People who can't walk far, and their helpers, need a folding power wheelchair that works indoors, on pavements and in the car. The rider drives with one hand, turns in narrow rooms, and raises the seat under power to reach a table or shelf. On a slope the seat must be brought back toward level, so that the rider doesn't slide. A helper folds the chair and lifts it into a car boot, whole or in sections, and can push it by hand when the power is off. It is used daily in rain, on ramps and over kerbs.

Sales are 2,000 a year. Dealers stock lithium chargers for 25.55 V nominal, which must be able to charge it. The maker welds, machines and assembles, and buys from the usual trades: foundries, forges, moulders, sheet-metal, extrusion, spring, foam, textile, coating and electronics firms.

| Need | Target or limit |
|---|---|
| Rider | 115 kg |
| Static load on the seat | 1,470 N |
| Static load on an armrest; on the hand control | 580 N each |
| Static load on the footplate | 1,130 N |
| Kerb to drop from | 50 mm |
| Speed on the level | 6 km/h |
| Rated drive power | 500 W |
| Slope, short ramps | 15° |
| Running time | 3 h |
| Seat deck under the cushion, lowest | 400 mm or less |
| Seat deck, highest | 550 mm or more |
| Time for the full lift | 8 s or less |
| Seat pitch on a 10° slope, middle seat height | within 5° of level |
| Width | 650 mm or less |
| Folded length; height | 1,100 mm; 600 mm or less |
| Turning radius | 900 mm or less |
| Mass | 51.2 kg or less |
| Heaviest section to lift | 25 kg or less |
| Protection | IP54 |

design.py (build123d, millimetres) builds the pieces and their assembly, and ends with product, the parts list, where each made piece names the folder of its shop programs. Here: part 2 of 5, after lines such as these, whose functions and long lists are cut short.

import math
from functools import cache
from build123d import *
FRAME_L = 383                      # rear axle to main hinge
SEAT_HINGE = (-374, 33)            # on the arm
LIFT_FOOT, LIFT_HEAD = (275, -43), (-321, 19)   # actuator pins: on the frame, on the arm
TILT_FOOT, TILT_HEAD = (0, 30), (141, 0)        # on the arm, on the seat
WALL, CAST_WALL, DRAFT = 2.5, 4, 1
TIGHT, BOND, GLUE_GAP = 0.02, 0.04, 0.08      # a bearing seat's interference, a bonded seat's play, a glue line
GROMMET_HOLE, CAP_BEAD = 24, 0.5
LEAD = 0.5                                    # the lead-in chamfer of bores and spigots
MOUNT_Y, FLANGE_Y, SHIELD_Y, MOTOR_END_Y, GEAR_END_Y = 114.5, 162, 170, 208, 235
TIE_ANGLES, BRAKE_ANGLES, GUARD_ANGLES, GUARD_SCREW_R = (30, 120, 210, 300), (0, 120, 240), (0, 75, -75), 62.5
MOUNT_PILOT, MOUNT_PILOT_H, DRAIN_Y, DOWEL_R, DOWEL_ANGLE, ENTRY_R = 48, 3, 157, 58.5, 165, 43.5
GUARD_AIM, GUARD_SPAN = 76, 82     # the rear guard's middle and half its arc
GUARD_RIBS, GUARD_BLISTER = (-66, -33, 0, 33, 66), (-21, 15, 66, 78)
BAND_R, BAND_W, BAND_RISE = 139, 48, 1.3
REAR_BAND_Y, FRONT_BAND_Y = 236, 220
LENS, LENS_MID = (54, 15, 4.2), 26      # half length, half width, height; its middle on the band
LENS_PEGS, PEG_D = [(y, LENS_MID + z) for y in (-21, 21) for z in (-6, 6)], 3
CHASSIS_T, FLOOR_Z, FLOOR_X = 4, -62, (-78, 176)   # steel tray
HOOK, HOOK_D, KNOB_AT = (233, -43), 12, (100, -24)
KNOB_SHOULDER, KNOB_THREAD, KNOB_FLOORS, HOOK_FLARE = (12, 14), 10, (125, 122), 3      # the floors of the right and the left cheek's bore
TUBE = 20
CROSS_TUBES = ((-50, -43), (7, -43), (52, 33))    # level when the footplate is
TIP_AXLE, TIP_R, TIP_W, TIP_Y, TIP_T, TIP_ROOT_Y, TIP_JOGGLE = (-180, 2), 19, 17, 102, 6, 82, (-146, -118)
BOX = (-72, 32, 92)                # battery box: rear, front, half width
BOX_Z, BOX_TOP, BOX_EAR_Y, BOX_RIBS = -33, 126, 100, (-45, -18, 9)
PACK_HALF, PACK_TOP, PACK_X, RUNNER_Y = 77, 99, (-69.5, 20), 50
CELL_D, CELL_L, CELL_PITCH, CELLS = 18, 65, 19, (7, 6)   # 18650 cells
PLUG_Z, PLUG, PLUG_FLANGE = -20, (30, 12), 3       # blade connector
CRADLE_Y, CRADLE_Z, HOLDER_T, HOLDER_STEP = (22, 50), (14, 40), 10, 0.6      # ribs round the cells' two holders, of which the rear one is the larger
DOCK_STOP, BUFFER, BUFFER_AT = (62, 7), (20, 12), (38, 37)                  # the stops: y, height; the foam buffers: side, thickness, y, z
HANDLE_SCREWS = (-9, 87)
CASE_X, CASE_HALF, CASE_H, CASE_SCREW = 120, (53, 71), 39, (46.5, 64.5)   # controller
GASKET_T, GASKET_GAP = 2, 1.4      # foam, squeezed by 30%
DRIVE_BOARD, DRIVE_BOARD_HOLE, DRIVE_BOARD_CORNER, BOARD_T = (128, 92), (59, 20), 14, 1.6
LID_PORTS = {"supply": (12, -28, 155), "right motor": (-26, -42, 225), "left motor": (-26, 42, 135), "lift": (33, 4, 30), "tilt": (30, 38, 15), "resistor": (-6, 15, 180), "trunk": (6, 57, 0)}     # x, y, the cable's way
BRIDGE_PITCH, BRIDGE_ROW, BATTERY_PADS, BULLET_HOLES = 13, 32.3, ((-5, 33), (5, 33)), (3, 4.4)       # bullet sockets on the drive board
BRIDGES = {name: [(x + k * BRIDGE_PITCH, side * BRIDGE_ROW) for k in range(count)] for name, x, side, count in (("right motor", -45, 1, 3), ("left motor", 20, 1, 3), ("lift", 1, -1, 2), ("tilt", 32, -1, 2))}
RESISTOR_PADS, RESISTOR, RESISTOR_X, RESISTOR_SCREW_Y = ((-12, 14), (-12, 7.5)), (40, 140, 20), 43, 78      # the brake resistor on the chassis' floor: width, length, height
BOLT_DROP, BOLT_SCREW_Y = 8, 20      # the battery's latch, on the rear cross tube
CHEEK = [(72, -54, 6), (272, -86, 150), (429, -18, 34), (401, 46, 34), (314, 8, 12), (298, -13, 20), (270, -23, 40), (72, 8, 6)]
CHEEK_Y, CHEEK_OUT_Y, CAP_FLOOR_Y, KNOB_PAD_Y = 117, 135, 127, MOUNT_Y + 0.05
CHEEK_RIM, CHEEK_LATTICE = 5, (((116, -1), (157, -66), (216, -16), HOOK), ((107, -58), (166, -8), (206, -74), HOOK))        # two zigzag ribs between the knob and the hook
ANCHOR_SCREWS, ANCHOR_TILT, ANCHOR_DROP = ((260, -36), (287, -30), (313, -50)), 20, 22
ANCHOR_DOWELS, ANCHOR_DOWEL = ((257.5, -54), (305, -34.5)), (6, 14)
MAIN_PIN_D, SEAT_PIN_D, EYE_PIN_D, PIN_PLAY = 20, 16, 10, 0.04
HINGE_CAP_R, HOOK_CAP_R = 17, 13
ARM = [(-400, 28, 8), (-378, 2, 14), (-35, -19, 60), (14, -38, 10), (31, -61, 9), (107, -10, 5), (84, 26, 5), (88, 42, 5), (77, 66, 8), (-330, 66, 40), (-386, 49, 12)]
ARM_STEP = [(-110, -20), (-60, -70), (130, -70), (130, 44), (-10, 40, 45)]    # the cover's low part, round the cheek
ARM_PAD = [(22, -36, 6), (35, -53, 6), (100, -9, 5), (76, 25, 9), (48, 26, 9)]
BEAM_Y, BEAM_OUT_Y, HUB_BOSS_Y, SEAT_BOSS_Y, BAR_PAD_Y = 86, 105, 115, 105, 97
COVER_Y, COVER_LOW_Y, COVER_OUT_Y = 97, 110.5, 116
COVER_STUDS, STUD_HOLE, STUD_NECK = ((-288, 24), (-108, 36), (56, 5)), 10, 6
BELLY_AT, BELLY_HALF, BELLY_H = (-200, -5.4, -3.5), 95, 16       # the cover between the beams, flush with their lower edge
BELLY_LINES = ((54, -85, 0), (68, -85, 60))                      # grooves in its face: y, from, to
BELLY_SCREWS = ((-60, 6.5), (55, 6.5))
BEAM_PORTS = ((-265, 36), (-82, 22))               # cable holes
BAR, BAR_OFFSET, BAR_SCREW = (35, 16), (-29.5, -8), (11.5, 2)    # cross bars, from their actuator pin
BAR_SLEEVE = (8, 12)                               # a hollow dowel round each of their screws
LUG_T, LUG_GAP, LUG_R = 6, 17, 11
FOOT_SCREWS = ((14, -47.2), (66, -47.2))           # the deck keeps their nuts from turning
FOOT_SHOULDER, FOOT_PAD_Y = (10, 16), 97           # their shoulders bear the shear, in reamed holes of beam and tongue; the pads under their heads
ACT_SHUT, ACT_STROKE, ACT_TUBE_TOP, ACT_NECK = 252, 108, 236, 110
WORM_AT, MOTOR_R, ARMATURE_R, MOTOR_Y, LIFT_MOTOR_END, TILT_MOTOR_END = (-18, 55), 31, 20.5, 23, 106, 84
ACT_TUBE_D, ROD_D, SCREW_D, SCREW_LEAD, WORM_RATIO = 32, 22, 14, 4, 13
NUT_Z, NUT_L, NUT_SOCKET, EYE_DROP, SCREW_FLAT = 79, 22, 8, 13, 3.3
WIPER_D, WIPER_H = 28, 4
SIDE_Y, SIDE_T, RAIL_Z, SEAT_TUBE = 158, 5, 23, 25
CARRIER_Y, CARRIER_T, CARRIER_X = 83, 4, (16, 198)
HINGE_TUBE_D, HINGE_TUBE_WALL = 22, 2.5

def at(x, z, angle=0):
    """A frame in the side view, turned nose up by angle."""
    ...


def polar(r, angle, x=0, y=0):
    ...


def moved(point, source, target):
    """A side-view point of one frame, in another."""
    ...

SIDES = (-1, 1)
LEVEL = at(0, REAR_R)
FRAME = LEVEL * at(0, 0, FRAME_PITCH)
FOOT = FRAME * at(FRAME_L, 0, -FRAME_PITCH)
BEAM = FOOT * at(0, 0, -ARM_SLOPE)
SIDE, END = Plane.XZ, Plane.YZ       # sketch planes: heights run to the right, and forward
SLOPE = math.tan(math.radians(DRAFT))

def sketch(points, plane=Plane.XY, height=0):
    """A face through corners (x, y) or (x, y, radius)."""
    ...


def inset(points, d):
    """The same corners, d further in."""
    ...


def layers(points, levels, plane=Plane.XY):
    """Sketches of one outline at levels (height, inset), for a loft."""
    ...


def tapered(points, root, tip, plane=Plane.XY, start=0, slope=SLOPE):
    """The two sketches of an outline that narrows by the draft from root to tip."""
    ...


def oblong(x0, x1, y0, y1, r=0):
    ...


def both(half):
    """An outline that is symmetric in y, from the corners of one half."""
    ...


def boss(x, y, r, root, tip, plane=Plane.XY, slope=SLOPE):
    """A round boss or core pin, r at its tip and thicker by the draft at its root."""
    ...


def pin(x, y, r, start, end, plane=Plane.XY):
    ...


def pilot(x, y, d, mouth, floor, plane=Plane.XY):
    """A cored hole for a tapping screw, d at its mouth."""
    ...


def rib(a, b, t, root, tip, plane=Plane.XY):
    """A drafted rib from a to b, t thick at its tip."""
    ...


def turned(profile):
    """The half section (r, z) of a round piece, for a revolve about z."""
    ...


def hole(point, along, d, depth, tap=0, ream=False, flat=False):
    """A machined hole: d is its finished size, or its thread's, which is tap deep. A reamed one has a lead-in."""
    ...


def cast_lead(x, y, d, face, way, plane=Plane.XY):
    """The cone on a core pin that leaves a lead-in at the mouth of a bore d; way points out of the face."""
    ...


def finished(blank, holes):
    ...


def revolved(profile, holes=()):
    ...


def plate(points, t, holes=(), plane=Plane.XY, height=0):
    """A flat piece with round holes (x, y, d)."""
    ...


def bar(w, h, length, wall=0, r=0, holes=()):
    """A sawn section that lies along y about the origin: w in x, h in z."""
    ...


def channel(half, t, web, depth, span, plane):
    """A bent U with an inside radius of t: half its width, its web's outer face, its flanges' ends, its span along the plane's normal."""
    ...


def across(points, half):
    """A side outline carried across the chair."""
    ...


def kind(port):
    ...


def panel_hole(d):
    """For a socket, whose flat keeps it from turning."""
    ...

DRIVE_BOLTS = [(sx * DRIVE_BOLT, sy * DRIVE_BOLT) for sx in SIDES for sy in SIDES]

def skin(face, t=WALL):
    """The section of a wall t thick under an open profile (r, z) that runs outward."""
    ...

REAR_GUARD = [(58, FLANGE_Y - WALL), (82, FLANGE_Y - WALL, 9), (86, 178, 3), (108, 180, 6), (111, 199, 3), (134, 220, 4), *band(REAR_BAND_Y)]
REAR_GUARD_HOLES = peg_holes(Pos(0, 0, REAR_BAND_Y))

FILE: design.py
@cache
def moulded_rear_guard():
    """Symmetric about its x, so that one moulding serves both sides."""
    reach = [(-50, 112), (polar(113, GUARD_SPAN)[0], 112), polar(170, GUARD_SPAN), (170, 168)]
    with BuildPart() as guard:
        revolve(turned(skin(REAR_GUARD)), Axis.Z)
        with BuildPart():
            add([rib(polar(120, a), polar(150, a), 1.2, 215, REAR_BAND_Y + 40) for a in GUARD_RIBS])
            revolve(turned([(128.5, 216.8), (133, 220.8), (BAND_R - 1.2, REAR_BAND_Y + 0.4), (BAND_R - 0.2, REAR_BAND_Y + 38), (BAND_R - 7, REAR_BAND_Y + 4, 10)]), Axis.Z, mode=Mode.INTERSECT)
        for s in SIDES:
            blister = oblong(*GUARD_BLISTER[:2], *sorted(s * y for y in GUARD_BLISTER[2:]), 5.5)
            loft(layers(blister, ((FLANGE_Y - 0.5, 0), (FLANGE_Y - 9, 0.5), (FLANGE_Y - 11, 2.2))), ruled=True)
            loft(layers(blister, ((FLANGE_Y + 3, 2.1), (FLANGE_Y - 8.6, 2.8))), ruled=True, mode=Mode.SUBTRACT)
        loft(tapered(both([(-12, 30), (-42, 113), *reach[1:]]), 150, 290, start=-1.5), mode=Mode.INTERSECT)
        add([pin(*polar(GUARD_SCREW_R, a), 2.3, 150, 165) for a in GUARD_ANGLES], mode=Mode.SUBTRACT)
    return guard.part


def make_rear_guard():
    return finished(moulded_rear_guard(), REAR_GUARD_HOLES)


@cache
def make_lens():
    """A long oval dome that lies on a guard's band, and whose pegs show under it; z = 0 at the band's inner edge."""
    (long, wide, high), middle = LENS, LENS_MID
    foot = [(BAND_R + 1.5 * GLUE_GAP + BAND_RISE * z / BAND_W, z) for z in (middle - 20, middle + 20)]
    with BuildPart() as lens:
        revolve(turned([foot[0], (foot[0][0] + 1.2, foot[0][1]), (BAND_R + high + 1.4, middle, 60), (foot[1][0] + 1.2, foot[1][1]), foot[1]]).rotate(Axis.Z, -30), Axis.Z, 60)
        loft(tapered(oblong(-long, long, middle - wide, middle + wide, wide - 1), 120, 150, END, slope=0.05), ruled=True, mode=Mode.INTERSECT)
        add([boss(y, z, PEG_D / 2 - 0.1, BAND_R + 0.5, BAND_R - 4.5, END) for y, z in LENS_PEGS])
    return lens.part


# ================================================================ chassis
# The chassis is 5 mm narrower than the room between the cheeks, which takes up the scatter of its bends and welds.
# The right knob draws it against a pad of the right cheek; the left knob seats on its shoulder and lets that side float.
HOOK_SLOT, HOOK_FLOOR, CHASSIS_NOSE = HOOK_D / 2 + 0.2, HOOK[0] - HOOK_D / 2 - 0.7, 246
CHASSIS_SIDE = [(FLOOR_X[0], FLOOR_Z - 1), (FLOOR_X[1], FLOOR_Z - 1), (FLOOR_X[1], FLOOR_Z + 9), (FLOOR_X[1] + 5, FLOOR_Z + 9), (FLOOR_X[1] + 5, FLOOR_Z), (CHASSIS_NOSE, FLOOR_Z, 5),
                (CHASSIS_NOSE, HOOK[1] - HOOK_SLOT - HOOK_FLARE), (CHASSIS_NOSE - HOOK_FLARE, HOOK[1] - HOOK_SLOT), (HOOK_FLOOR, HOOK[1] - HOOK_SLOT, 6),
                (HOOK_FLOOR, HOOK[1] + HOOK_SLOT, 6), (CHASSIS_NOSE - HOOK_FLARE, HOOK[1] + HOOK_SLOT), (CHASSIS_NOSE, HOOK[1] + HOOK_SLOT + HOOK_FLARE),
                (CHASSIS_NOSE, -24, 5), (112, -3, 30), (66, 44, 15), (-46, 48, 12), (-62, -22, 20), (FLOOR_X[0], -36, 8)]
CASE_SCREWS = [(CASE_X + sx * CASE_SCREW[0], sy * CASE_SCREW[1]) for sx in SIDES for sy in SIDES]
RESISTOR_SCREWS = [(RESISTOR_X, s * RESISTOR_SCREW_Y) for s in SIDES]
CHASSIS_HOLES = [hole((x, y, FLOOR_Z + CHASSIS_T), (0, 0, -1), 4, 7, tap=7) for x, y in (*CASE_SCREWS, *RESISTOR_SCREWS)]


def cut_chassis():
    inner = MOUNT_Y - CHASSIS_T
    with BuildPart() as tray:
        add(channel(MOUNT_Y, CHASSIS_T, FLOOR_Z, FLOOR_Z + 2 * CHASSIS_T + 1, FLOOR_X, END))
        for y in (inner, -MOUNT_Y):
            extrude(sketch([(FLOOR_X[0], FLOOR_Z + 9), *CHASSIS_SIDE[3:]], SIDE, y), CHASSIS_T, dir=SIDE.z_dir)
        add([pin(x, z, d / 2, -120, 120, SIDE) for x, z, d in (*((*moved(p, at(0, 0, GUARD_AIM), Pos()), 9) for p in DRIVE_BOLTS), (0, 0, MOUNT_PILOT), (*KNOB_AT, KNOB_SHOULDER[0] + 0.4))], mode=Mode.SUBTRACT)
    return tray.part


def make_chassis():
    return finished(cut_chassis(), CHASSIS_HOLES)


CROSS_TUBE = dict(w=TUBE, h=TUBE, length=2 * (MOUNT_Y - CHASSIS_T), wall=2, r=3)
CROSS_TUBE_HOLES = [*(hole((0, s * BOX_EAR_Y, TUBE / 2), (0, 0, -1), 3.4, 4) for s in SIDES), *(hole((-TUBE / 2, s * BOLT_SCREW_Y, 0), (1, 0, 0), 3.4, 4) for s in SIDES)]


def make_cross_tube():
    return bar(**CROSS_TUBE, holes=CROSS_TUBE_HOLES)


@cache
def make_right_tip_arm():
    """Joggled anti-tip arm, with a lobe that shields its roller."""
    heel = CROSS_TUBES[0][0] - TUBE / 2
    top, low = (moved((heel, z), LEVEL, FRAME) for z in (BOX_Z - 1, -70))
    floor = FLOOR_Z + CHASSIS_T
    toe = top[0] + (low[0] - top[0]) * (floor - top[1]) / (low[1] - top[1])
    side = [(-190, -8, 8), (-160, -14), (-108, -14, 8), (-94, -52, 14), (FLOOR_X[0] + 1, floor), (toe, floor), top, (-78.5, -21.5, 4), (-79, 8, 14), (-156, 8, 3), (-167, 28, 6), (-190, 10, 8)]
    y0, y1, t = -TIP_Y, -TIP_ROOT_Y, TIP_T
    x0, x1 = TIP_JOGGLE
    shift = t * math.tan(math.atan2(y1 - y0, x1 - x0) / 2)
    plan = [(-195, y0), (x0, y0, t), (x1, y1, 2 * t), (-60, y1), (-60, y1 - t), (x1 + shift, y1 - t, t), (x0 + shift, y0 - t, 2 * t), (-195, y0 - t)]
    with BuildPart() as arm:
        extrude(sketch(plan, height=-70), 110, dir=(0, 0, 1))
        add(across(side, 120), mode=Mode.INTERSECT)
        add(pin(*TIP_AXLE, 3.3, 0, 120, SIDE), mode=Mode.SUBTRACT)
    return arm.part


def make_left_tip_arm():
    return mirror(make_right_tip_arm(), Plane.XZ)


def spindle(half):
    """The profile of a shaft whose two ends are alike, from the corners (r, z) of one half."""
    return [(0, -half[-1][1]), *((r, -z) for r, z in reversed(half)), *half, (0, half[-1][1])]


def end_taps(half, d, tap):
    return [hole((0, 0, s * half), (0, 0, -s), d, tap + 5, tap=tap) for s in SIDES]


TIP_BAR_D = 16
TIP_BAR, TIP_BAR_HOLES = spindle([(TIP_BAR_D / 2, TIP_Y - TIP_W - 1), (5.5, TIP_Y - TIP_W - 1), (5.5, TIP_Y - 0.4), (5.1, TIP_Y)]), end_taps(TIP_Y, 6, 13)


def make_tip_bar():
    return revolved(TIP_BAR, TIP_BAR_HOLES)


def make_tip_roller():
    half = TIP_W / 2
    return revolved([(5.6, 0), (5.75, -half), (TIP_R - 0.6, -half, 4), (TIP_R, 0), (TIP_R - 0.6, half, 4), (5.75, half)])


# ================================================================ battery
BOX_EARS = [(x, s * BOX_EAR_Y) for x, _ in CROSS_TUBES[:2] for s in SIDES]
PACK_DRAFT, BOX_SHOULDER, BOX_LEAN = 0.011, 104, 2
RESISTOR_GAP = 7      # air between the hot brake resistor and the box's front wall


@cache
def make_battery_box():
    def crown(t):
        return [sketch(oblong(BOX[0] + a + t, BOX[1] - a - t, b + t - BOX[2], BOX[2] - b - t, r - t), height=z - t * min(1, max(0.2, (z - 103) / 16))) for z, a, b, r in ((BOX_Z, 0, 0, 13), (BOX_SHOULDER, BOX_LEAN, BOX_LEAN, 13), (110, 3, 3, 13), (115, 5.5, 6.5, 13), (119, 9, 13, 13), (122.5, 13, 28, 13), (BOX_TOP, 17, 60, 12))]
    with BuildPart() as box:
        loft(crown(0), ruled=True)
        for x, y in BOX_EARS:
            loft(tapered(oblong(x - 7, x + 7, *sorted((0.88 * y, 1.07 * y)), 3), BOX_Z, BOX_Z + 3), ruled=True)
        loft(crown(WALL), ruled=True, mode=Mode.SUBTRACT)
        mouth = PACK_HALF + 0.6
        with BuildPart():       # ribs lead the battery to its plug and keep it down
            add([rib((x, s * 28), (x, s * BOX[2]), 1.1, BOX_TOP, PACK_TOP - 16) for x in BOX_RIBS for s in SIDES])
            loft(crown(1), ruled=True, mode=Mode.INTERSECT)
            guide = [(-mouth + 0.4, PACK_TOP - 20), (mouth - 0.4, PACK_TOP - 20), (mouth - 1, PACK_TOP + 0.3, 4), (1 - mouth, PACK_TOP + 0.3, 4)]
            loft(tapered(guide, PACK_X[0], BOX[1], END, slope=PACK_DRAFT), ruled=True, mode=Mode.SUBTRACT)
        extrude(sketch([(-mouth - 1.4, BOX_Z - 1), (mouth + 1.4, BOX_Z - 1), (mouth, PACK_TOP + 1.5, 3), (-mouth, PACK_TOP + 1.5, 3)], END, BOX[0] - 1), 12, dir=(1, 0, 0), mode=Mode.SUBTRACT)
        half = PLUG[0] / 2
        extrude(sketch([(-half - 0.2, BOX_Z - 1), (half + 0.2, BOX_Z - 1), (half, PLUG_Z + PLUG[1] / 2), (-half, PLUG_Z + PLUG[1] / 2)], END, BOX[1] - 6), 8, dir=(1, 0, 0), mode=Mode.SUBTRACT)
        arch, lintel = RESISTOR[1] / 2 + RESISTOR_GAP, BOX_Z + RESISTOR_GAP
        extrude(sketch([(-arch - 0.2, BOX_Z - 1), (arch + 0.2, BOX_Z - 1), (arch, lintel, 3), (-arch, lintel, 3)], END, BOX[1] - 6), 8, dir=(1, 0, 0), mode=Mode.SUBTRACT)
        add([*(pin(x, y, 2.3, BOX_Z - 1, BOX_Z + 4) for x, y in BOX_EARS), pin(-12, 0, 5, 115, 130)], mode=Mode.SUBTRACT)
    return box.part


HOOD = [(-15, BOX_TOP), (15, BOX_TOP), (11, BOX_TOP + 21, 8.5), (-11, BOX_TOP + 21, 8.5)]
HOOD_PLINTH = [(-15.7, BOX_TOP), (15.7, BOX_TOP), (13.6, BOX_TOP + 11), (-13.6, BOX_TOP + 11)]
HOOD_X, BULKHEAD_X, BULKHEAD_T, CHARGE_Z = (-55, 3), -30.5, 2.2, BOX_TOP + 10


@cache
def plain_charge_hood():
    """The hood over the charging socket, open to the rear; the socket is nutted into its bulkhead."""
    rear, front = HOOD_X
    side = [(rear, BOX_TOP - 4), (front, BOX_TOP - 4), (front - 17, BOX_TOP + 23), (rear + 12, BOX_TOP + 23)]
    with BuildPart() as hood:
        for section in (HOOD, HOOD_PLINTH):
            extrude(sketch(section, END, rear), front - rear, dir=(1, 0, 0))
        add(across(side, 20), mode=Mode.INTERSECT)
        with BuildPart(mode=Mode.SUBTRACT):
            extrude(sketch([(-13.2, BOX_TOP - 4), (13.2, BOX_TOP - 4), (9, BOX_TOP + 18.5, 6.5), (-9, BOX_TOP + 18.5, 6.5)], END, rear), front - rear, dir=(1, 0, 0))
            add(Pos(-3, 0, 0) * across([(rear - 9, BOX_TOP - 4), *side[1:3], (rear - 9, BOX_TOP + 23)], 20), mode=Mode.INTERSECT)
            add(across([(BULKHEAD_X + s * (BULKHEAD_T / 2 + 0.009 * h), CHARGE_Z + h) for s, h in ((-1, -15), (1, -15), (1, 15), (-1, 15))], 20), mode=Mode.SUBTRACT)
    return hood.part


def charge_hole(start):
    return boss(0, CHARGE_Z, 6.1, start, BULKHEAD_X + 2, END, 0.009)


def make_charge_hood():
    with BuildPart() as hood:
        add(plain_charge_hood())
        add(charge_hole(BULKHEAD_X - 2), mode=Mode.SUBTRACT)
    return hood.part


def make_charge_socket():
    """Its three contacts are sleeves, sunk in a sealed insert, and it ends under the hood's roof; z = 0 on the bulkhead."""
    with BuildPart() as socket:
        revolve(turned([(0, -9), (6, -9), (6, 0), (7.5, 0), (7.5, 2), (6, 2), (6, 8 - LEAD), (6 - LEAD, 8), (0, 8)]), Axis.Z)
        add([pin(*polar(2.8, a), 0.7, 1, 9) for a in (90, 210, 330)], mode=Mode.SUBTRACT)
    return socket.part


def make_charge_cap():
    """It is stretched over the socket, and pulled off by its tab.."""
    with BuildPart() as cap:
        revolve(turned([(0, 8), (5.65, 8), (5.65, 3.8), (6.3, 3), (7.4, 3), (7.4, 9.5, 1), (0, 9.5)]), Axis.Z)
        extrude(sketch(oblong(-4, 4, -0.8, 0.8), height=9), 6)
    return cap.part


PACK_FACE = oblong(-PACK_HALF, PACK_HALF, BOX_Z, PACK_TOP, 5)
CASE_FACE = oblong(0.8 - PACK_HALF, PACK_HALF - 0.8, BOX_Z, PACK_TOP, 5)
PACK_SCREWS = [(s * (PACK_HALF - 6.2), z) for s in SIDES for z in (BOX_Z + 5.4, PACK_TOP - 5.4)]
PACK_MID, CELL_X = (BOX_Z + PACK_TOP) / 2, PACK_X[1] - WALL - 8 - CELL_L
HOLDER_HALF = [n * CELL_PITCH / 2 for n in CELLS]
HOLDER = oblong(-HOLDER_HALF[0], HOLDER_HALF[0], PACK_MID - HOLDER_HALF[1], PACK_MID + HOLDER_HALF[1], 9.4)
HOLDER_X = (CELL_X - 2, CELL_X + CELL_L + 2 - HOLDER_T)


@cache
def make_battery_case():
    """Its corners are fluted behind the lugs that take the lid's screws. Two runners make up for its draft, so that it lies level with the dock's plug.
    Sixteen ribs cradle the cells' holders: a drop at 250 g presses the four that bear it with 40 MPa. Two stops on its front meet the box before the connector bottoms."""
    rear, front = PACK_X
    flutes = [oblong(*sorted((y - math.copysign(1.2, y), 2 * y)), *sorted((z - math.copysign(1.2, z), 2 * z)), 2) for y, z in PACK_SCREWS]
    with BuildPart() as case:
        loft(tapered(CASE_FACE, rear, front, END, slope=PACK_DRAFT), ruled=True)
        for s in SIDES:
            loft([sketch(oblong(s * RUNNER_Y - w, s * RUNNER_Y + w, BOX_Z, BOX_Z + 2), END, x) for x, w in ((rear, 1.6), (front, 0.8))], ruled=True)
        with BuildPart(mode=Mode.SUBTRACT):
            loft(tapered(CASE_FACE, rear - 1, front - WALL, END, WALL, PACK_DRAFT), ruled=True)
            for flute in flutes:
                loft(tapered(flute, rear - 2, front, END, -WALL, -PACK_DRAFT), ruled=True, mode=Mode.SUBTRACT)
        for flute in flutes:
            loft(tapered(flute, rear + 10.5, front + 1, END, slope=-PACK_DRAFT), ruled=True, mode=Mode.SUBTRACT)
        with BuildPart():
            for strip in (*(oblong(s * y - 1.3, s * y + 1.3, BOX_Z + 1.5, PACK_TOP - 1.5) for y in CRADLE_Y for s in SIDES),
                          *(oblong(2.3 - PACK_HALF, PACK_HALF - 2.3, PACK_MID + s * z - 1.3, PACK_MID + s * z + 1.3) for z in CRADLE_Z for s in SIDES)):
                loft(tapered(strip, front - WALL + 0.5, HOLDER_X[0] - 6, END, slope=0.009), ruled=True)
            slope = HOLDER_STEP / (HOLDER_X[1] - HOLDER_X[0])
            crest = [(x, slope * (x - HOLDER_X[1] - HOLDER_T) - 0.02) for x in (front, HOLDER_X[0])]
            loft(layers(HOLDER, (*crest, (HOLDER_X[0] - 7, -3.5)), END), ruled=True, mode=Mode.SUBTRACT)
        add([rib((s * DOCK_STOP[0], PLUG_Z - 5), (s * DOCK_STOP[0], PLUG_Z + 30), 2, front - 1, front + DOCK_STOP[1], END) for s in SIDES])
        add([pilot(y, z, 2.4, rear - 1, rear + 8, END) for y, z in PACK_SCREWS], mode=Mode.SUBTRACT)
        extrude(sketch(oblong(-PLUG[0] / 2 - GLUE_GAP, PLUG[0] / 2 + GLUE_GAP, PLUG_Z - PLUG[1] / 2 - GLUE_GAP, PLUG_Z + PLUG[1] / 2 + GLUE_GAP), END, front - 3), 4, dir=(1, 0, 0), mode=Mode.SUBTRACT)
    return case.part


@cache
def make_battery_lid():
    """Four ribs inside keep the cells in their cradle."""
    rear = PACK_X[0]
    with BuildPart() as lid:
        loft(layers(PACK_FACE, ((rear, 0), (rear - 3, 0.1)), END), ruled=True)
        for s in SIDES:
            loft(layers(oblong(*sorted((s * 20, s * 62)), -12, 80, 8), ((rear - 2, 0), (rear - 9, 5)), END), ruled=True)
            loft(layers(oblong(*sorted((s * 20, s * 62)), -12, 80, 8), ((rear + 0.5, 1.5), (rear - 6.3, 6.3)), END), ruled=True, mode=Mode.SUBTRACT)
        loft(tapered(oblong(28, 31.5, 46, 72, 1.5), rear - 10, rear - 8.2, END), ruled=True, mode=Mode.SUBTRACT)      # a finger's slot in the left panel
        add([rib((s * 15, z), (s * 58, z), 1.8, rear - 1, HOLDER_X[0] - 0.05, END) for s in SIDES for z in (PACK_MID - 51, PACK_MID + 51)])
        add([pin(y, z, 1.6, rear + 1, rear - 4, END) for y, z in (*PACK_SCREWS, *((0, z) for z in HANDLE_SCREWS))], mode=Mode.SUBTRACT)
    return lid.part


@cache
def make_battery_handle():
    face = PACK_X[0] - 3
    rows = ((0, -22, 97, 13), (-24, -6, 95, 12.5), (-31, -1, 91, 12.3), (-31.4, 0, 90.2, 11.7), (-37, 4, 87, 11.5), (-42, 10, 79, 9))      # the step is its seam
    with BuildPart() as handle:
        outside = loft([sketch(oblong(-w, w, z0, z1, 5), END, face + x) for x, z0, z1, w in rows], ruled=True)
        loft([sketch(oblong(3 - w, w - 3, z0 + 3.4, z1 - 3.2, 2), END, face + x + (3 if x == -42 else 1)) for x, z0, z1, w in rows], ruled=True, mode=Mode.SUBTRACT)
        add(across([(face + 1, 0), (face - 29, 12, 8), (face - 29, 78, 8), (face + 1, 81)], 20), mode=Mode.SUBTRACT)
        add([boss(0, z, 3, face - 45, face, END, 0.012) & outside for z in HANDLE_SCREWS])
        add([pilot(0, z, 2.5, face + 1, face - deep, END) for z, deep in zip(HANDLE_SCREWS, (14, 22))], mode=Mode.SUBTRACT)
    return handle.part


def make_cell_pack():
    """Seven groups of six cells, welded in two holders."""
    wide, high = HOLDER_HALF
    with BuildPart() as pack:
        add([pin((i + 0.5) * CELL_PITCH - wide, PACK_MID + (k + 0.5) * CELL_PITCH - high, CELL_D / 2, CELL_X, CELL_X + CELL_L, END) for i in range(CELLS[0]) for k in range(CELLS[1])])
        for x, more in zip(HOLDER_X, (HOLDER_STEP, 0)):
            extrude(sketch(inset(HOLDER, -more), END, x), HOLDER_T, dir=(1, 0, 0))
        for z in (0, 60):
            extrude(sketch(oblong(-50, 50, z, z + 14), END, CELL_X + CELL_L + 2), 6, dir=(1, 0, 0))
    return pack.part


def make_battery_monitor():
    return plate(oblong(-50, 50, 0, 65, 2), 8, plane=END, height=CELL_X - 10)


PLUG_FACE = oblong(-PLUG[0] / 2, PLUG[0] / 2, PLUG_Z - PLUG[1] / 2, PLUG_Z + PLUG[1] / 2)
SOCKET_X, PLUG_X = (PACK_X[1] - 7.5, PACK_X[1] + 4), PACK_X[1] + 7      # the blades lie 7.5 mm deep in the socket, and have 3 mm to spare


def make_battery_socket():
    """Its flange bears on the outside of the case."""
    back, mouth = SOCKET_X
    with BuildPart() as socket:
        extrude(sketch(PLUG_FACE, END, back), mouth - back, dir=(1, 0, 0))
        extrude(sketch(inset(PLUG_FACE, -PLUG_FLANGE), END, PACK_X[1]), 2, dir=(1, 0, 0))
        loft(layers(PLUG_FACE, ((mouth, 1), (mouth - 1, 2), (back + 1, 2)), END), ruled=True, mode=Mode.SUBTRACT)
    return socket.part


def make_dock_plug():
    """The box's wall stands between its two flanges. The chamfers of its nose and of the socket's mouth find each other from 2 mm off."""
    with BuildPart() as plug:
        extrude(sketch(PLUG_FACE, END, PLUG_X), BOX[1] + 6 - PLUG_X, dir=(1, 0, 0))
        for x in (PLUG_X, BOX[1]):
            extrude(sketch(inset(PLUG_FACE, -PLUG_FLANGE), END, x), 2.1, dir=(1, 0, 0))
        loft(layers(PLUG_FACE, ((PLUG_X, 2 - TIGHT), (PLUG_X - 9, 2 - TIGHT), (PLUG_X - 10.5, 3.2)), END), ruled=True)
    return plug.part


BUFFER_PLAN = oblong(-BUFFER[0] / 2, BUFFER[0] / 2, -BUFFER[0] / 2, BUFFER[0] / 2, 2)


def make_battery_buffer():
    """Squeezed by 30%, the two keep the battery against its bolt."""
    return plate(BUFFER_PLAN, BUFFER[1])


# The battery's slam latch: the battery's nose rides over the sprung bolt, which rises 2 mm before the case meets its stops; a thumb on the tab draws it down.
BOLT_SEAT = (CROSS_TUBES[0][0] - TUBE / 2, CROSS_TUBES[0][1])
BOLT_X, BOLT_FOOT, BOLT_TAB = (PACK_X[0] - 13.05, PACK_X[0] - 3.05), BOX_Z - 14, (BOX_Z - 9, BOX_Z - 6)

def make_bolt_housing():
    x, z = BOLT_SEAT
    with BuildPart() as housing:
        add([across(oblong(BOLT_X[0] - 2, x, BOLT_FOOT - BOLT_DROP - 2, BOX_Z - 1, 1), 10), across(oblong(x - 3, x, z - 7, z + 7), BOLT_SCREW_Y + 7)])
        add([across(oblong(BOLT_X[0] - 0.1, BOLT_X[1] + 0.1, BOLT_FOOT - BOLT_DROP, BOX_Z), 7.1), across(oblong(BOLT_X[0] - 3, BOLT_X[0], BOLT_TAB[0] - BOLT_DROP, BOLT_TAB[1]), 7.1),
             *(pin(s * BOLT_SCREW_Y, z, 2.3, x - 4, x + 1, END) for s in SIDES)], mode=Mode.SUBTRACT)
    return housing.part


def make_battery_bolt():
    rear, front = BOLT_X
    low, high = BOLT_TAB
    with BuildPart() as bolt:
        add(across([(rear, BOLT_FOOT), (front, BOLT_FOOT), (front, BOX_Z + 6, 0.5), (front - 1, BOX_Z + 6), (rear, BOX_Z - 0.5), (rear, high), (rear - 16, high, 1), (rear - 16, low, 1), (rear, low)], 7))
    return bolt.part


# ================================================================ controller
CASE_PLAN = oblong(-CASE_HALF[0], CASE_HALF[0], -CASE_HALF[1], CASE_HALF[1], 6)
DRIVE_BOARD_SPOTS = [(sx * DRIVE_BOARD_HOLE[1], sy * DRIVE_BOARD_HOLE[0]) for sx in SIDES for sy in SIDES]
BOARD_SEAT = 8
CASE_RIM = CASE_H - GASKET_GAP
CONTROLLER_HOLES = [hole((x, y, BOARD_SEAT), (0, 0, -1), 3, 6.2, tap=5.2) for x, y in DRIVE_BOARD_SPOTS]
GASKET_CORNER = [(CASE_HALF[0] - 3, CASE_SCREW[1] - 7, 1), (CASE_SCREW[0] - 7, CASE_SCREW[1] - 7, 6), (CASE_SCREW[0] - 7, CASE_HALF[1] - 3, 1)]
GASKET_WINDOW = both([*GASKET_CORNER, *((-x, y, r) for x, y, r in reversed(GASKET_CORNER))])
GASKET_HOLES = [(x - CASE_X, y, 7.2) for x, y in CASE_SCREWS]


@cache
def cast_controller_case():
    """The lid is screwed down on four posts, which set the gasket's squeeze."""
    with BuildPart() as case:
        loft(tapered(CASE_PLAN, CASE_RIM, 0), ruled=True)
        loft(tapered(CASE_PLAN, CASE_RIM + 1, 3, start=3), ruled=True, mode=Mode.SUBTRACT)
        add([boss(x - CASE_X, y, 3.5, CASE_RIM - 1, CASE_H) for x, y in CASE_SCREWS])
        add([*(boss(x - CASE_X, y, 5, 1, CASE_RIM) for x, y in CASE_SCREWS), *(boss(x, y, 3.2, 2, BOARD_SEAT) for x, y in DRIVE_BOARD_SPOTS)])
        add([boss(x - CASE_X, y, 2.25, -1, CASE_H + 1) for x, y in CASE_SCREWS], mode=Mode.SUBTRACT)
    return case.part


def make_controller_case():
    return finished(cast_controller_case(), CONTROLLER_HOLES)


def make_controller_gasket():
    with BuildPart() as gasket:
        add(plate(CASE_PLAN, GASKET_T, GASKET_HOLES))
        extrude(sketch(GASKET_WINDOW), GASKET_T, dir=(0, 0, 1), mode=Mode.SUBTRACT)
    return gasket.part


def make_controller_lid():
    with BuildPart() as lid:
        add(plate(CASE_PLAN, 2, [(x - CASE_X, y, 4.5) for x, y in CASE_SCREWS]))
        extrude([Pos(x, y) * Rot(0, 0, angle) * panel_hole(kind(name)[0]) for name, (x, y, angle) in LID_PORTS.items()], 2, dir=(0, 0, 1), mode=Mode.SUBTRACT)
    return lid.part


def make_brake_resistor():
    """Aluminium-clad, with a foot at each end; the chassis' floor is its heat sink."""
    wide, long, high = RESISTOR
    with BuildPart() as resistor:
        add([bar(wide, high, long, r=2).moved(Pos(0, 0, high / 2)), plate(oblong(-wide / 2 + 4, wide / 2 - 4, -RESISTOR_SCREW_Y - 5, RESISTOR_SCREW_Y + 5, 2), 1.5, [(0, y, 4.5) for _, y in RESISTOR_SCREWS])])
    return resistor.part


def circuit_board(size, holes, more=(), corner=2):
    return plate(oblong(-size[0] / 2, size[0] / 2, -size[1] / 2, size[1] / 2, corner), BOARD_T, [*((sx * holes[0], sy * holes[1], 3.2) for sx in SIDES for sy in SIDES), *more])


def make_drive_board():
    return circuit_board(DRIVE_BOARD, DRIVE_BOARD_HOLE, [*((*p, BULLET_HOLES[1]) for p in BATTERY_PADS), *((*p, BULLET_HOLES[0]) for row in (*BRIDGES.values(), RESISTOR_PADS) for p in row)], DRIVE_BOARD_CORNER)


# ================================================================ cheeks
def cheek_holes(pad):
    """All are cut in one set-up, so that the dowels place the main pin's bore."""
    inner, way = -CHEEK_Y, (0, -1, 0)
    face, floor = (KNOB_PAD_Y, KNOB_FLOORS[0]) if pad else (CHEEK_Y, KNOB_FLOORS[1])
    return [hole((FRAME_L, inner, 0), way, MAIN_PIN_D, 11, ream=True, flat=True), hole((HOOK[0], inner, HOOK[1]), way, HOOK_D, 11, ream=True, flat=True),
            hole((KNOB_AT[0], -face, KNOB_AT[1]), way, KNOB_SHOULDER[0] + 0.2, floor - face, flat=True), hole((KNOB_AT[0], -floor, KNOB_AT[1]), way, 8, CHEEK_OUT_Y + 3 - floor, tap=CHEEK_OUT_Y + 3 - floor),
            *(hole((x, inner, z), way, 8, 15, tap=13, flat=True) for x, z in ANCHOR_SCREWS), *(hole((x, inner, z), way, ANCHOR_DOWEL[0], 11, ream=True, flat=True) for x, z in ANCHOR_DOWELS)]


@cache
def cast_cheek(pad):
    """Crossed ribs keep it from twisting between the knob and the hook. The right one has the pad, whose four ramps lead the chassis in."""
    skin_y = CHEEK_OUT_Y - CAST_WALL
    with BuildPart() as cheek:
        loft(layers(CHEEK, ((CHEEK_Y, 0), (129, 0.3), (133, 2), (CHEEK_OUT_Y, 5.5)), SIDE), ruled=True)
        loft(layers(CHEEK, ((CHEEK_Y - 1, CHEEK_RIM), (127, CHEEK_RIM + 0.5), (skin_y, CHEEK_RIM + 3.5)), SIDE), ruled=True, mode=Mode.SUBTRACT)
        for centre, cap_r, d in (((FRAME_L, 0), HINGE_CAP_R, MAIN_PIN_D), (HOOK, HOOK_CAP_R, HOOK_D)):
            add([boss(*centre, d / 2 + 4.5, skin_y + 1, CHEEK_Y, SIDE), boss(*centre, cap_r + 3, skin_y + 1, CAP_FLOOR_Y - 3.5, SIDE)])
        add([boss(FRAME_L, 0, HINGE_CAP_R + 4, CHEEK_OUT_Y - 0.5, CHEEK_OUT_Y + 0.6, SIDE, 1.5), *(boss(x, z, 7, skin_y + 1, CHEEK_Y, SIDE) for x, z in ANCHOR_SCREWS)])
        add([boss(*KNOB_AT, 8.5, skin_y + 1, KNOB_PAD_Y if pad else CHEEK_Y, SIDE), *(boss(x, z, 6, skin_y + 1, CHEEK_Y, SIDE) for x, z in ANCHOR_DOWELS)])
        if pad:
            with BuildPart():
                add([rib(polar(13, a, *KNOB_AT), polar(13, a + 180, *KNOB_AT), 3, skin_y + 1, KNOB_PAD_Y, SIDE) for a in (0, 90)])
                add(boss(*KNOB_AT, 8, skin_y + 2, KNOB_PAD_Y, SIDE, 1.5), mode=Mode.INTERSECT)
        ribs = (((KNOB_AT[0], -60), (KNOB_AT[0], 4)), ((331, 13), (352, -48)), ((FRAME_L - 13, -5), ANCHOR_DOWELS[1]), (ANCHOR_SCREWS[0], (253, -84)),
                *(leg for zigzag in CHEEK_LATTICE for leg in zip(zigzag, zigzag[1:])))
        with BuildPart():
            add([rib(a, b, CAST_WALL, skin_y + 1, CHEEK_Y + 1, SIDE) for a, b in ribs])
            add(rib(ANCHOR_SCREWS[1], (283, -19), 12, skin_y + 1, CHEEK_Y + 1, SIDE))      # ties the nearest boss to the rim
            loft(layers(CHEEK, ((CHEEK_Y, 2), (128.5, 2.2), (skin_y + 1.5, 5)), SIDE), ruled=True, mode=Mode.INTERSECT)
        for centre, cap_r, d in (((FRAME_L, 0), HINGE_CAP_R, MAIN_PIN_D), (HOOK, HOOK_CAP_R, HOOK_D)):
            add([boss(*centre, cap_r, CHEEK_OUT_Y + 1, CAP_FLOOR_Y, SIDE), boss(*centre, d / 2 - 1, CHEEK_Y - 1, CAP_FLOOR_Y + 1, SIDE), cast_lead(*centre, d, CAP_FLOOR_Y, 1, SIDE)], mode=Mode.SUBTRACT)
        add([boss(x, z, r, KNOB_PAD_Y - 1, skin_y - 1, SIDE) for spots, r in (((KNOB_AT, *ANCHOR_SCREWS), 2.8), (ANCHOR_DOWELS, 2.2)) for x, z in spots], mode=Mode.SUBTRACT)
    return cheek.part


def make_right_cheek():
    return finished(cast_cheek(True), cheek_holes(True))


def make_left_cheek():
    return mirror(finished(cast_cheek(False), cheek_holes(False)), Plane.XZ)


def plain_cap(r):
    rim = CHEEK_OUT_Y + 0.5
    return revolved([(0, rim + 1.5), (r - 1, rim + 1.5), (r + 0.35, rim), (r - 0.3, CAP_FLOOR_Y), (r - 2, CAP_FLOOR_Y), (r - 2.2, rim - 0.5, 1), (0, rim - 0.5)])


def make_cap(r):
    """A soft plug for a recess of radius r in a cheek; two rings grip the wall."""
    with BuildPart() as cap:
        add(plain_cap(r))
        for z in (CAP_FLOOR_Y + 2, CAP_FLOOR_Y + 5):
            revolve(turned([(r - 0.6, z - 1.4), (r + 0.35, z), (r - 0.6, z + 1.4)]), Axis.Z)
    return cap.part


def make_hinge_cap():
    return make_cap(HINGE_CAP_R)


def make_hook_cap():
    return make_cap(HOOK_CAP_R)


HOOK_PIN = [(0, 108), (5, 108), ((HOOK_D - BOND) / 2, 109), ((HOOK_D - BOND) / 2, CAP_FLOOR_Y), (9, CAP_FLOOR_Y), (9, CAP_FLOOR_Y + 2.6), (8.6, CAP_FLOOR_Y + 3), (0, CAP_FLOOR_Y + 3)]
MAIN_PIN, MAIN_PIN_HOLES = spindle([((MAIN_PIN_D - PIN_PLAY) / 2, CAP_FLOOR_Y - 1), (MAIN_PIN_D / 2 - 0.8, CAP_FLOOR_Y - 0.2)]), end_taps(CAP_FLOOR_Y - 0.2, 8, 18)
SEAT_PIN, SEAT_PIN_HOLES = spindle([((SEAT_PIN_D - PIN_PLAY) / 2, SEAT_BOSS_Y - 1), (SEAT_PIN_D / 2 - 0.8, SEAT_BOSS_Y - 0.2)]), end_taps(SEAT_BOSS_Y - 0.2, 8, 18)


def make_hook_pin():
    return revolved(HOOK_PIN)


def make_main_pin():
    return revolved(MAIN_PIN, MAIN_PIN_HOLES)


def make_seat_pin():
    return revolved(SEAT_PIN, SEAT_PIN_HOLES)


# The lift actuator's anchor beam between the cheeks
ANCHOR_T, ANCHOR_STOCK, REAMER_WAY = 5, 1, 12
ANCHOR_TUBE = dict(w=40, h=20, length=2 * (CHEEK_Y - ANCHOR_T), wall=3, r=4)
ANCHOR = at(*LIFT_FOOT, ANCHOR_TILT)
EYE_HOLE = [hole((0, 0, LUG_T), (0, 0, -1), EYE_PIN_D, LUG_T + 2, ream=True)]


def make_anchor_tube():
    return bar(**ANCHOR_TUBE)


ANCHOR_PLATE = [(251, -27, 6), (251, -78, 6), (272, -81, 10), (324, -62, 6), (324, -40, 6), (296, -20, 8)]
ANCHOR_HOLES = [hole((x, -ANCHOR_T, z), (0, 1, 0), ANCHOR_DOWEL[0], ANCHOR_T + 2, ream=True) for x, z in ANCHOR_DOWELS]


def cut_anchor_plate(t=ANCHOR_T + ANCHOR_STOCK):
    """The reamer for the lugs' eyes passes through it."""
    return plate(ANCHOR_PLATE, t, [*((x, z, 9) for x, z in ANCHOR_SCREWS), (*LIFT_FOOT, REAMER_WAY)], SIDE)


def make_anchor_plate():
    """After welding, both plates are faced and reamed for their dowels in one fixture: that sets the cheeks parallel and their bores in line."""
    return finished(cut_anchor_plate(ANCHOR_T), ANCHOR_HOLES)


def make_left_anchor_plate():
    return mirror(make_anchor_plate(), Plane.XZ)


def cut_foot_lug():
    """Stands on the anchor beam; the pin is at the origin."""
    base = ANCHOR_TUBE["h"] / 2 - ANCHOR_DROP
    return plate([(-16, base), (16, base), (9.5, LUG_R, 9), (-9.5, LUG_R, 9)], LUG_T, [(0, 0, EYE_PIN_D - 0.5)])


def cut_bar_lug():
    """Is welded over the corner of a cross bar."""
    x, z = BAR_OFFSET[0] + BAR[0] / 2, BAR_OFFSET[1] + BAR[1] / 2
    return plate([(x, z - BAR[1] + 1), (LUG_R, -LUG_R, 10.9), (LUG_R, LUG_R, 10.9), (x - 18, z + 6, 2), (x - 18, z), (x, z)], LUG_T, [(0, 0, EYE_PIN_D - 0.5)])


def cut_seat_lug():
    """A spine under the seat carrier, from the hinge tube to the tilt actuator's pin."""
    top, hinge = RAIL_Z - CARRIER_T, -TILT_HEAD[0]
    outline = [(hinge - 14.5, top, 14), (hinge - 14.5, -14.5, 14.4), (hinge + 13, -14.5, 14), (hinge + 34, -2, 20), (-20, -2, 8), (-10, -LUG_R, 9), (9, -LUG_R, 9), (13, 8, 5), (42, 10, 2), (42, top)]
    return plate(outline, LUG_T, [(0, 0, EYE_PIN_D - 0.5), (hinge, 0, HINGE_TUBE_D + 0.3)])


def make_foot_lug():
    return finished(cut_foot_lug(), EYE_HOLE)


def make_bar_lug():
    return finished(cut_bar_lug(), EYE_HOLE)


def make_seat_lug():
    return finished(cut_seat_lug(), EYE_HOLE)


# ================================================================ arm
CROSS_BAR = dict(w=BAR[0], h=BAR[1], length=2 * BEAM_Y)
HEAD_SCREW = (-3, 21)
SLEEVE_BORE = BAR_SLEEVE[1] / 2 + 1      # its depth, in bar and beam
BAR_ENDS = [(x, s) for x in (-BAR_SCREW[0], BAR_SCREW[0]) for s in SIDES]
CROSS_BAR_HOLES = [*(hole((x, s * BEAM_Y, BAR_SCREW[1]), (0, -s, 0), 6, 26, tap=22) for x, s in BAR_ENDS), *(hole((HEAD_SCREW[0], s * HEAD_SCREW[1], -BAR[1] / 2), (0, 0, 1), 5, 12, tap=10) for s in SIDES),
                   *(hole((x, s * BEAM_Y, BAR_SCREW[1]), (0, -s, 0), BAR_SLEEVE[0], SLEEVE_BORE, ream=True) for x, s in BAR_ENDS)]
BAR_FRAMES = (at(*LIFT_HEAD), at(*TILT_FOOT, 180))
BAR_SPOTS = [moved((BAR_OFFSET[0] + s * BAR_SCREW[0], BAR_OFFSET[1] + BAR_SCREW[1]), f, Pos()) for f in BAR_FRAMES for s in SIDES]
FOOT_SPOTS = [moved(p, FOOT, BEAM) for p in FOOT_SCREWS]
WEB_OUT_Y = BEAM_Y + CAST_WALL
STUD_Y = WEB_OUT_Y + 3


def make_cross_bar():
    return bar(**CROSS_BAR, holes=CROSS_BAR_HOLES)


def make_bar_sleeve():
    """It takes the actuator's thrust in shear, 3.8 kN and 200 MPa on a bump of 2 g, and brings the two beams' bores in line."""
    r, half = (BAR_SLEEVE[0] - TIGHT) / 2, BAR_SLEEVE[1] / 2
    return revolved([(3.15, -half), (r - 0.3, -half), (r, 0.8 - half), (r, half - 0.8), (r - 0.3, half), (3.15, half)])


def make_head_plate():
    """The bright plate under the arm's head, notched for the lift rod; z = 0 at its top."""
    return plate(both([(14, 20, 4), (42, 22, 4), (42, BEAM_Y - 1, 3), (-26, BEAM_Y - 1, 3)]), 2, [(HEAD_SCREW[0], s * HEAD_SCREW[1], 5.5) for s in SIDES], height=-2)


def beam_holes():
    inner, way = -BEAM_Y, (0, -1, 0)
    return [hole((0, inner, 0), way, MAIN_PIN_D + 3, 30, ream=True, flat=True), hole((SEAT_HINGE[0], inner, SEAT_HINGE[1]), way, SEAT_PIN_D, 20, ream=True, flat=True),
            *(hole((x, inner, z), way, BAR_SLEEVE[0], SLEEVE_BORE, ream=True, flat=True) for x, z in BAR_SPOTS),
            *(hole((x, inner, z), way, FOOT_SHOULDER[0], FOOT_PAD_Y - BEAM_Y + 1, ream=True, flat=True) for x, z in FOOT_SPOTS)]


@cache
def cast_beam():
    """A smooth web inboard; rim, ribs and bosses stand outward under the cover."""
    with BuildPart() as beam:
        loft(tapered(ARM, BEAM_OUT_Y, BEAM_Y, SIDE, 3.2), ruled=True)
        loft(tapered([(-386, 21.6, 1), *inset(ARM, 6.6)[1:-1], (-364.5, 48.6, 1)], BEAM_OUT_Y + 1, WEB_OUT_Y, SIDE), ruled=True, mode=Mode.SUBTRACT)
        add([boss(0, 0, 16, BEAM_Y + 1, HUB_BOSS_Y, SIDE), boss(*SEAT_HINGE, 13, BEAM_Y + 1, SEAT_BOSS_Y, SIDE), *(boss(*p, 7.5, BEAM_Y + 1, BAR_PAD_Y, SIDE) for p in BAR_SPOTS)])
        add([boss(*p, 11, BEAM_Y + 1, FOOT_PAD_Y, SIDE) for p in FOOT_SPOTS])
        ribs = (((-322, 4), (-280, 60)), ((-245, 60), (-205, -3)), ((-195, -4), (-150, 60)), ((-105, -10), (-140, 60)), ((-62, 60), (-11, 9)), ((12, -8), (37.5, -50.5)), ((13, 5), (78, 24)))
        add([rib(a, b, 2.5, BEAM_Y + 1, BEAM_Y + 12, SIDE) for a, b in ribs])
        add([boss(0, 0, 10.3, HUB_BOSS_Y + 1, BEAM_Y - 1, SIDE), boss(*SEAT_HINGE, 7.3, SEAT_BOSS_Y + 1, BEAM_Y - 1, SIDE), boss(-388.5, 29.5, 2.5, BEAM_OUT_Y + 1, WEB_OUT_Y, SIDE)], mode=Mode.SUBTRACT)
        add([cast_lead(0, 0, MAIN_PIN_D + 3, HUB_BOSS_Y, 1, SIDE), cast_lead(*SEAT_HINGE, SEAT_PIN_D, SEAT_BOSS_Y, 1, SIDE), *(cast_lead(*p, FOOT_SHOULDER[0], FOOT_PAD_Y, 1, SIDE) for p in FOOT_SPOTS)], mode=Mode.SUBTRACT)
        holes = [*((*p, 3.2) for p in BAR_SPOTS), *((*p, 4.3) for p in FOOT_SPOTS), *((*p, STUD_HOLE / 2) for p in COVER_STUDS), *((*moved(p, at(*BELLY_AT), Pos()), 1.6) for p in BELLY_SCREWS),
                 *((*p, GROMMET_HOLE / 2) for p in BEAM_PORTS)]
        add([boss(x, z, r, BEAM_OUT_Y, BEAM_Y - 1, SIDE) for x, z, r in holes], mode=Mode.SUBTRACT)
    return beam.part


@cache
def make_right_beam():
    return finished(cast_beam(), beam_holes())


def make_left_beam():
    return mirror(make_right_beam(), Plane.XZ)


@cache
def make_right_cover():
    with BuildPart() as cover:
        loft(layers(ARM, ((COVER_Y, 0), (COVER_LOW_Y - 1, 0.25), (COVER_OUT_Y, 5)), SIDE), ruled=True)
        loft(layers(ARM_STEP, ((COVER_LOW_Y, 0), (COVER_OUT_Y + 1, -5)), SIDE), ruled=True, mode=Mode.SUBTRACT)
        loft(layers(ARM_PAD, ((COVER_LOW_Y - 1, 0), (COVER_OUT_Y - 1.5, 2.5)), SIDE), ruled=True)
        add([rib(*(moved((x, z), FOOT, BEAM) for x in (32, 62)), 2, COVER_OUT_Y - 2, COVER_OUT_Y - 0.6, SIDE) for z in (-36, -45, -54)])    # grip
        add(boss(*SEAT_HINGE, 9, COVER_OUT_Y - 1, COVER_OUT_Y + 0.6, SIDE, 0.3))
        with BuildPart(mode=Mode.SUBTRACT):
            loft(layers(ARM, ((COVER_Y - 1, WALL), (COVER_LOW_Y - 2, WALL + 0.25), (COVER_OUT_Y - WALL, 6.4)), SIDE), ruled=True)
            loft(layers(ARM_STEP, ((COVER_LOW_Y - WALL, -1.2), (COVER_OUT_Y, -7.4)), SIDE), ruled=True, mode=Mode.SUBTRACT)
            loft(layers(ARM_PAD, ((COVER_LOW_Y - 4, 1.6), (COVER_OUT_Y - 1.5 - WALL, 4.2)), SIDE), ruled=True)
        add([boss(x, z, 3.8, COVER_OUT_Y - 3.9 + 2 * (x < 0), STUD_Y, SIDE) for x, z in COVER_STUDS])
        add([boss(0, 0, 17, COVER_Y, COVER_OUT_Y, SIDE), *(pilot(x, z, 3.5, STUD_Y - 1, COVER_OUT_Y - 5 + 2 * (x < 0), SIDE) for x, z in COVER_STUDS)], mode=Mode.SUBTRACT)
    return cover.part


def make_left_cover():
    return mirror(make_right_cover(), Plane.XZ)


def make_cover_stud():
    """Is screwed into a cover's boss up to z = 0."""
    r = STUD_NECK / 2
    return revolved([(0, -13), (0.4, -13), (2.1, -9.6), (2.1, 0), (4, 0), (4, 1.5), (r, 1.5), (r, 8.5), (r + 0.8, 9.5), (r + 0.8, 10.5), (r - 1, 13), (0, 13)])


BELLY_Y = BEAM_Y - 0.1
BELLY_TROUGH = ((-BELLY_HALF - 3, 42, 17, 31), (-20, 36, 16, 9), (42, 18, 8, -0.5))      # x, half width below and above, depth


def belly_pilots(side, mouth):
    return [boss(x, z, 1.11, side * mouth, side * (BELLY_Y - 10), SIDE, 0.009) for x, z in BELLY_SCREWS]


@cache
def plain_belly_cover():
    """A tray whose trough takes the lift actuator when the chair is folded."""
    def tray(t):
        rows = ((BELLY_HALF - 24 - 0.3 * t, t), (BELLY_HALF - 0.1 - t, BELLY_H - 4 + 0.6 * t), (BELLY_HALF - t, BELLY_H))
        return [sketch(both([(-BELLY_HALF - 5, y), (x, y)]), height=z) for x, z in rows for y in [BELLY_Y - t - (BELLY_H - z) * SLOPE]]

    def trough(t):
        return [sketch(both([(-3, low + t), (depth + t, high + 0.4 * t)]), Plane((0, 0, 0), x_dir=(0, 0, 1), z_dir=(1, 0, 0)), x) for x, low, high, depth in BELLY_TROUGH]
    with BuildPart() as cover:
        loft(tray(0), ruled=True)
        loft(tray(WALL), ruled=True, mode=Mode.SUBTRACT)
        loft(trough(WALL), ruled=True)
        loft(trough(0), ruled=True, mode=Mode.SUBTRACT)
        add([rib((x, s * (BELLY_Y - 12)), (x, s * (BELLY_Y - 1.5)), 5.2, 1, z + 2.8) for x, z in BELLY_SCREWS for s in SIDES])
        add([rib((x0, s * y), (x1, s * y), 2, -1, 0.6) for y, x0, x1 in BELLY_LINES for s in SIDES], mode=Mode.SUBTRACT)
        loft(tapered(oblong(-BELLY_HALF, 2 * BELLY_HALF, -2 * BEAM_Y, 2 * BEAM_Y), 40, 0), ruled=True, mode=Mode.INTERSECT)
    return cover.part


def make_belly_cover():
    with BuildPart() as cover:
        add(plain_belly_cover())
        add([core for s in SIDES for core in belly_pilots(s, BELLY_Y + 1)], mode=Mode.SUBTRACT)
    return cover.part


# ================================================================ actuators
WORM = Plane((WORM_AT[0], 0, WORM_AT[1]), x_dir=(1, 0, 0), z_dir=(0, -1, 0))     # z toward the motor
ACT_BEARINGS = (WORM_AT[1] - 20, WORM_AT[1] + 10)
EYE_LEVELS = ((-8, 1), (-7, 0), (7, 0), (8, 1))      # an eye is chamfered to find its fork


def make_gear_case():
    """Sealed worm gearbox with its wrap-spring brake, its foot eye, the neck for the tube and the motor's flange. It breathes through a membrane as the rod moves."""
    top = ACT_BEARINGS[1] + 10
    with BuildPart() as case:
        revolve(turned([(0, 13), (14, 13), (20, 28, 5), (20, ACT_NECK - 2), (18, ACT_NECK), (0, ACT_NECK)]), Axis.Z)
        add(Solid.revolve(turned([(0, -20), (MOTOR_R + 1, -20, 5), (MOTOR_R + 1, MOTOR_Y), (0, MOTOR_Y)]), 360, Axis.Z).moved(WORM.location))
        loft(layers([(-9.5, -9.5, 9), (9.5, -9.5, 9), (10.5, 16), (-10.5, 16)], EYE_LEVELS, SIDE), ruled=True)
        add(Solid.make_box(12, 18, 14, Plane((WORM_AT[0] - 27, -9, WORM_AT[1] + 23))))      # cable socket
        add(pin(-18, -16, 4, -24, -19, WORM))      # vent
        revolve(turned([(0, 20), (11, 20), (11, ACT_BEARINGS[0]), (16 + BOND / 2, ACT_BEARINGS[0]), (16 + BOND / 2, top), (ACT_TUBE_D / 2 + GLUE_GAP, top), (ACT_TUBE_D / 2 + GLUE_GAP, ACT_NECK), (0, ACT_NECK)]), Axis.Z, mode=Mode.SUBTRACT)
        add([pin(0, 0, 6.5, -12, 24, WORM), pin(0, 0, 3.02, -17, 0, WORM), pin(0, 0, EYE_PIN_D / 2 + 0.03, -9, 9, SIDE)], mode=Mode.SUBTRACT)
        add(Solid.extrude(sketch([(-9, -26, 2), (-9, 26, 2), (-28, 9, 6), (-28, -9, 6)], WORM, -16), WORM.z_dir * 35), mode=Mode.SUBTRACT)
    return case.part


def make_position_sensor():
    """A ten-turn potentiometer and two cam limit switches, geared down from the worm's free end. Each switch breaks the motor's current 1 mm before its end of the stroke, but the lift's upper one at LIFT_STROKE; a diode lets it run back."""
    return revolved([(0, -29), (14, -29, 2), (14, -20), (0, -20)])


def make_motor_can(y1):
    y0, bore = MOTOR_Y, ARMATURE_R + 0.6
    return revolved([(4.03, y0), (MOTOR_R, y0), (MOTOR_R, y1, 6), (0, y1), (0, y1 - 2), (4.03, y1 - 2), (4.03, y1 - 9), (MOTOR_R - 2.5, y1 - 9), (MOTOR_R - 2.5, y1 - 22), (bore, y1 - 22), (bore, y0 + 12), (MOTOR_R - 2.5, y0 + 12), (MOTOR_R - 2.5, y0 + 5), (4.03, y0 + 5)])


def make_armature(y1):
    """Armature, commutator and the two-start worm on one shaft. The rated torque asks a shear of 2.8 kPa at most in the air gap."""
    y0 = MOTOR_Y
    return revolved([(0, -16.5), (3, -16.5), (3, -10), (5, -10), (5, 12), (4, 12), (4, y0 + 7), (15, y0 + 7, 3), (15, y0 + 12), (ARMATURE_R, y0 + 12), (ARMATURE_R, y1 - 22), (10, y1 - 22), (10, y1 - 10), (4, y1 - 10), (4, y1 - 2.5), (0, y1 - 2.5)])


def make_worm_wheel():
    """Its hub runs in two bearings, and has a flatted bore for the lead screw."""
    z0, z1 = ACT_BEARINGS[0], ACT_BEARINGS[1] + 10
    with BuildPart() as wheel:
        revolve(turned([(4, z0), (6, z0), (6, z0 + 10), (9, z0 + 10), (9, z0 + 13), (12.8, z0 + 13), (12.8, z1 - 13), (9, z1 - 13), (9, z1 - 10), (6, z1 - 10), (6, z1), (4, z1)]), Axis.Z)
        extrude(sketch(oblong(SCREW_FLAT, 4.5, -2.8, 2.8), height=z0), z1 - z0)
    return wheel.part


def make_lead_screw():
    """Rolled ball screw 14 x 4. A lock nut on its M6 end draws its collar against the wheel's hub."""
    z0, z1 = ACT_BEARINGS[0], ACT_BEARINGS[1] + 10
    with BuildPart() as screw:
        revolve(turned([(0, z0 - 9), (3, z0 - 9), (3, z0 + 2), (3.98, z0 + 2), (3.98, z1), (9, z1), (9, NUT_Z - 1), (10, NUT_Z - 1), (10, NUT_Z), (SCREW_D / 2, NUT_Z), (SCREW_D / 2, NUT_Z + ACT_STROKE + 26), (0, NUT_Z + ACT_STROKE + 26)]), Axis.Z)
        extrude(sketch(oblong(SCREW_FLAT - 0.02, 5, -4, 4), height=z0), z1 - z0, mode=Mode.SUBTRACT)
    return screw.part


ROD_THREAD, ROD_TAP = 19, 16        # M19x1 in the rod for its eye; its foot has M22x1 outside, for the nut
ROD_L = ACT_SHUT - EYE_DROP - NUT_Z - NUT_L
ROD = [(ROD_THREAD / 2 - 0.5, 0), (ROD_D / 2 - 0.7, 0), (ROD_D / 2, 0.7), (ROD_D / 2, ROD_L - 0.7), (ROD_D / 2 - 0.7, ROD_L), (ROD_THREAD / 2, ROD_L), (ROD_THREAD / 2, ROD_L - ROD_TAP), (ROD_THREAD / 2 - 0.5, ROD_L - ROD_TAP)]
ACT_TUBE_Z, ACT_TUBE_WALL = ACT_BEARINGS[1] + 10, 2.5
GUIDE_Z = NUT_Z + NUT_L + NUT_SOCKET + ACT_STROKE
GUIDE_THREAD, TUBE_END, TUBE_TAP = 28, ACT_TUBE_TOP - WIPER_H - 2, 18      # M28x1; the limit switches end the stroke 1 mm or more before the nut meets the guide or the collar
ACT_TUBE = [(ACT_TUBE_D / 2 - ACT_TUBE_WALL, ACT_TUBE_Z), (ACT_TUBE_D / 2, ACT_TUBE_Z), (ACT_TUBE_D / 2, TUBE_END), (GUIDE_THREAD / 2, TUBE_END), (GUIDE_THREAD / 2, TUBE_END - TUBE_TAP), (ACT_TUBE_D / 2 - ACT_TUBE_WALL, TUBE_END - TUBE_TAP)]
GUIDE = [(ROD_D / 2 + 0.05, GUIDE_Z), (13.2, GUIDE_Z), (13.2, GUIDE_Z + 2), (GUIDE_THREAD / 2, GUIDE_Z + 2.8), (GUIDE_THREAD / 2, TUBE_END - 2), (13.2, TUBE_END - 2), (13.2, TUBE_END),
         (ACT_TUBE_D / 2, TUBE_END), (ACT_TUBE_D / 2, ACT_TUBE_TOP - 0.8), (ACT_TUBE_D / 2 - 0.8, ACT_TUBE_TOP),
         (WIPER_D / 2 + LEAD, ACT_TUBE_TOP), (WIPER_D / 2, ACT_TUBE_TOP - LEAD), (WIPER_D / 2, ACT_TUBE_TOP - WIPER_H), (ROD_D / 2 + 0.05, ACT_TUBE_TOP - WIPER_H)]


def make_screw_nut():
    """Ball nut, with a threaded socket for the rod; z = 0 under the rod."""
    bore = SCREW_D / 2 + 0.25
    return revolved([(bore, -NUT_L), (13.3 - LEAD, -NUT_L), (13.3, LEAD - NUT_L), (13.3, NUT_SOCKET - LEAD), (13.3 - LEAD, NUT_SOCKET), (ROD_D / 2, NUT_SOCKET), (ROD_D / 2, 0), (bore, 0)])


def make_actuator_rod():
    return revolved(ROD)


def make_actuator_tube():
    return revolved(ACT_TUBE)


def make_rod_guide():
    return revolved(GUIDE)
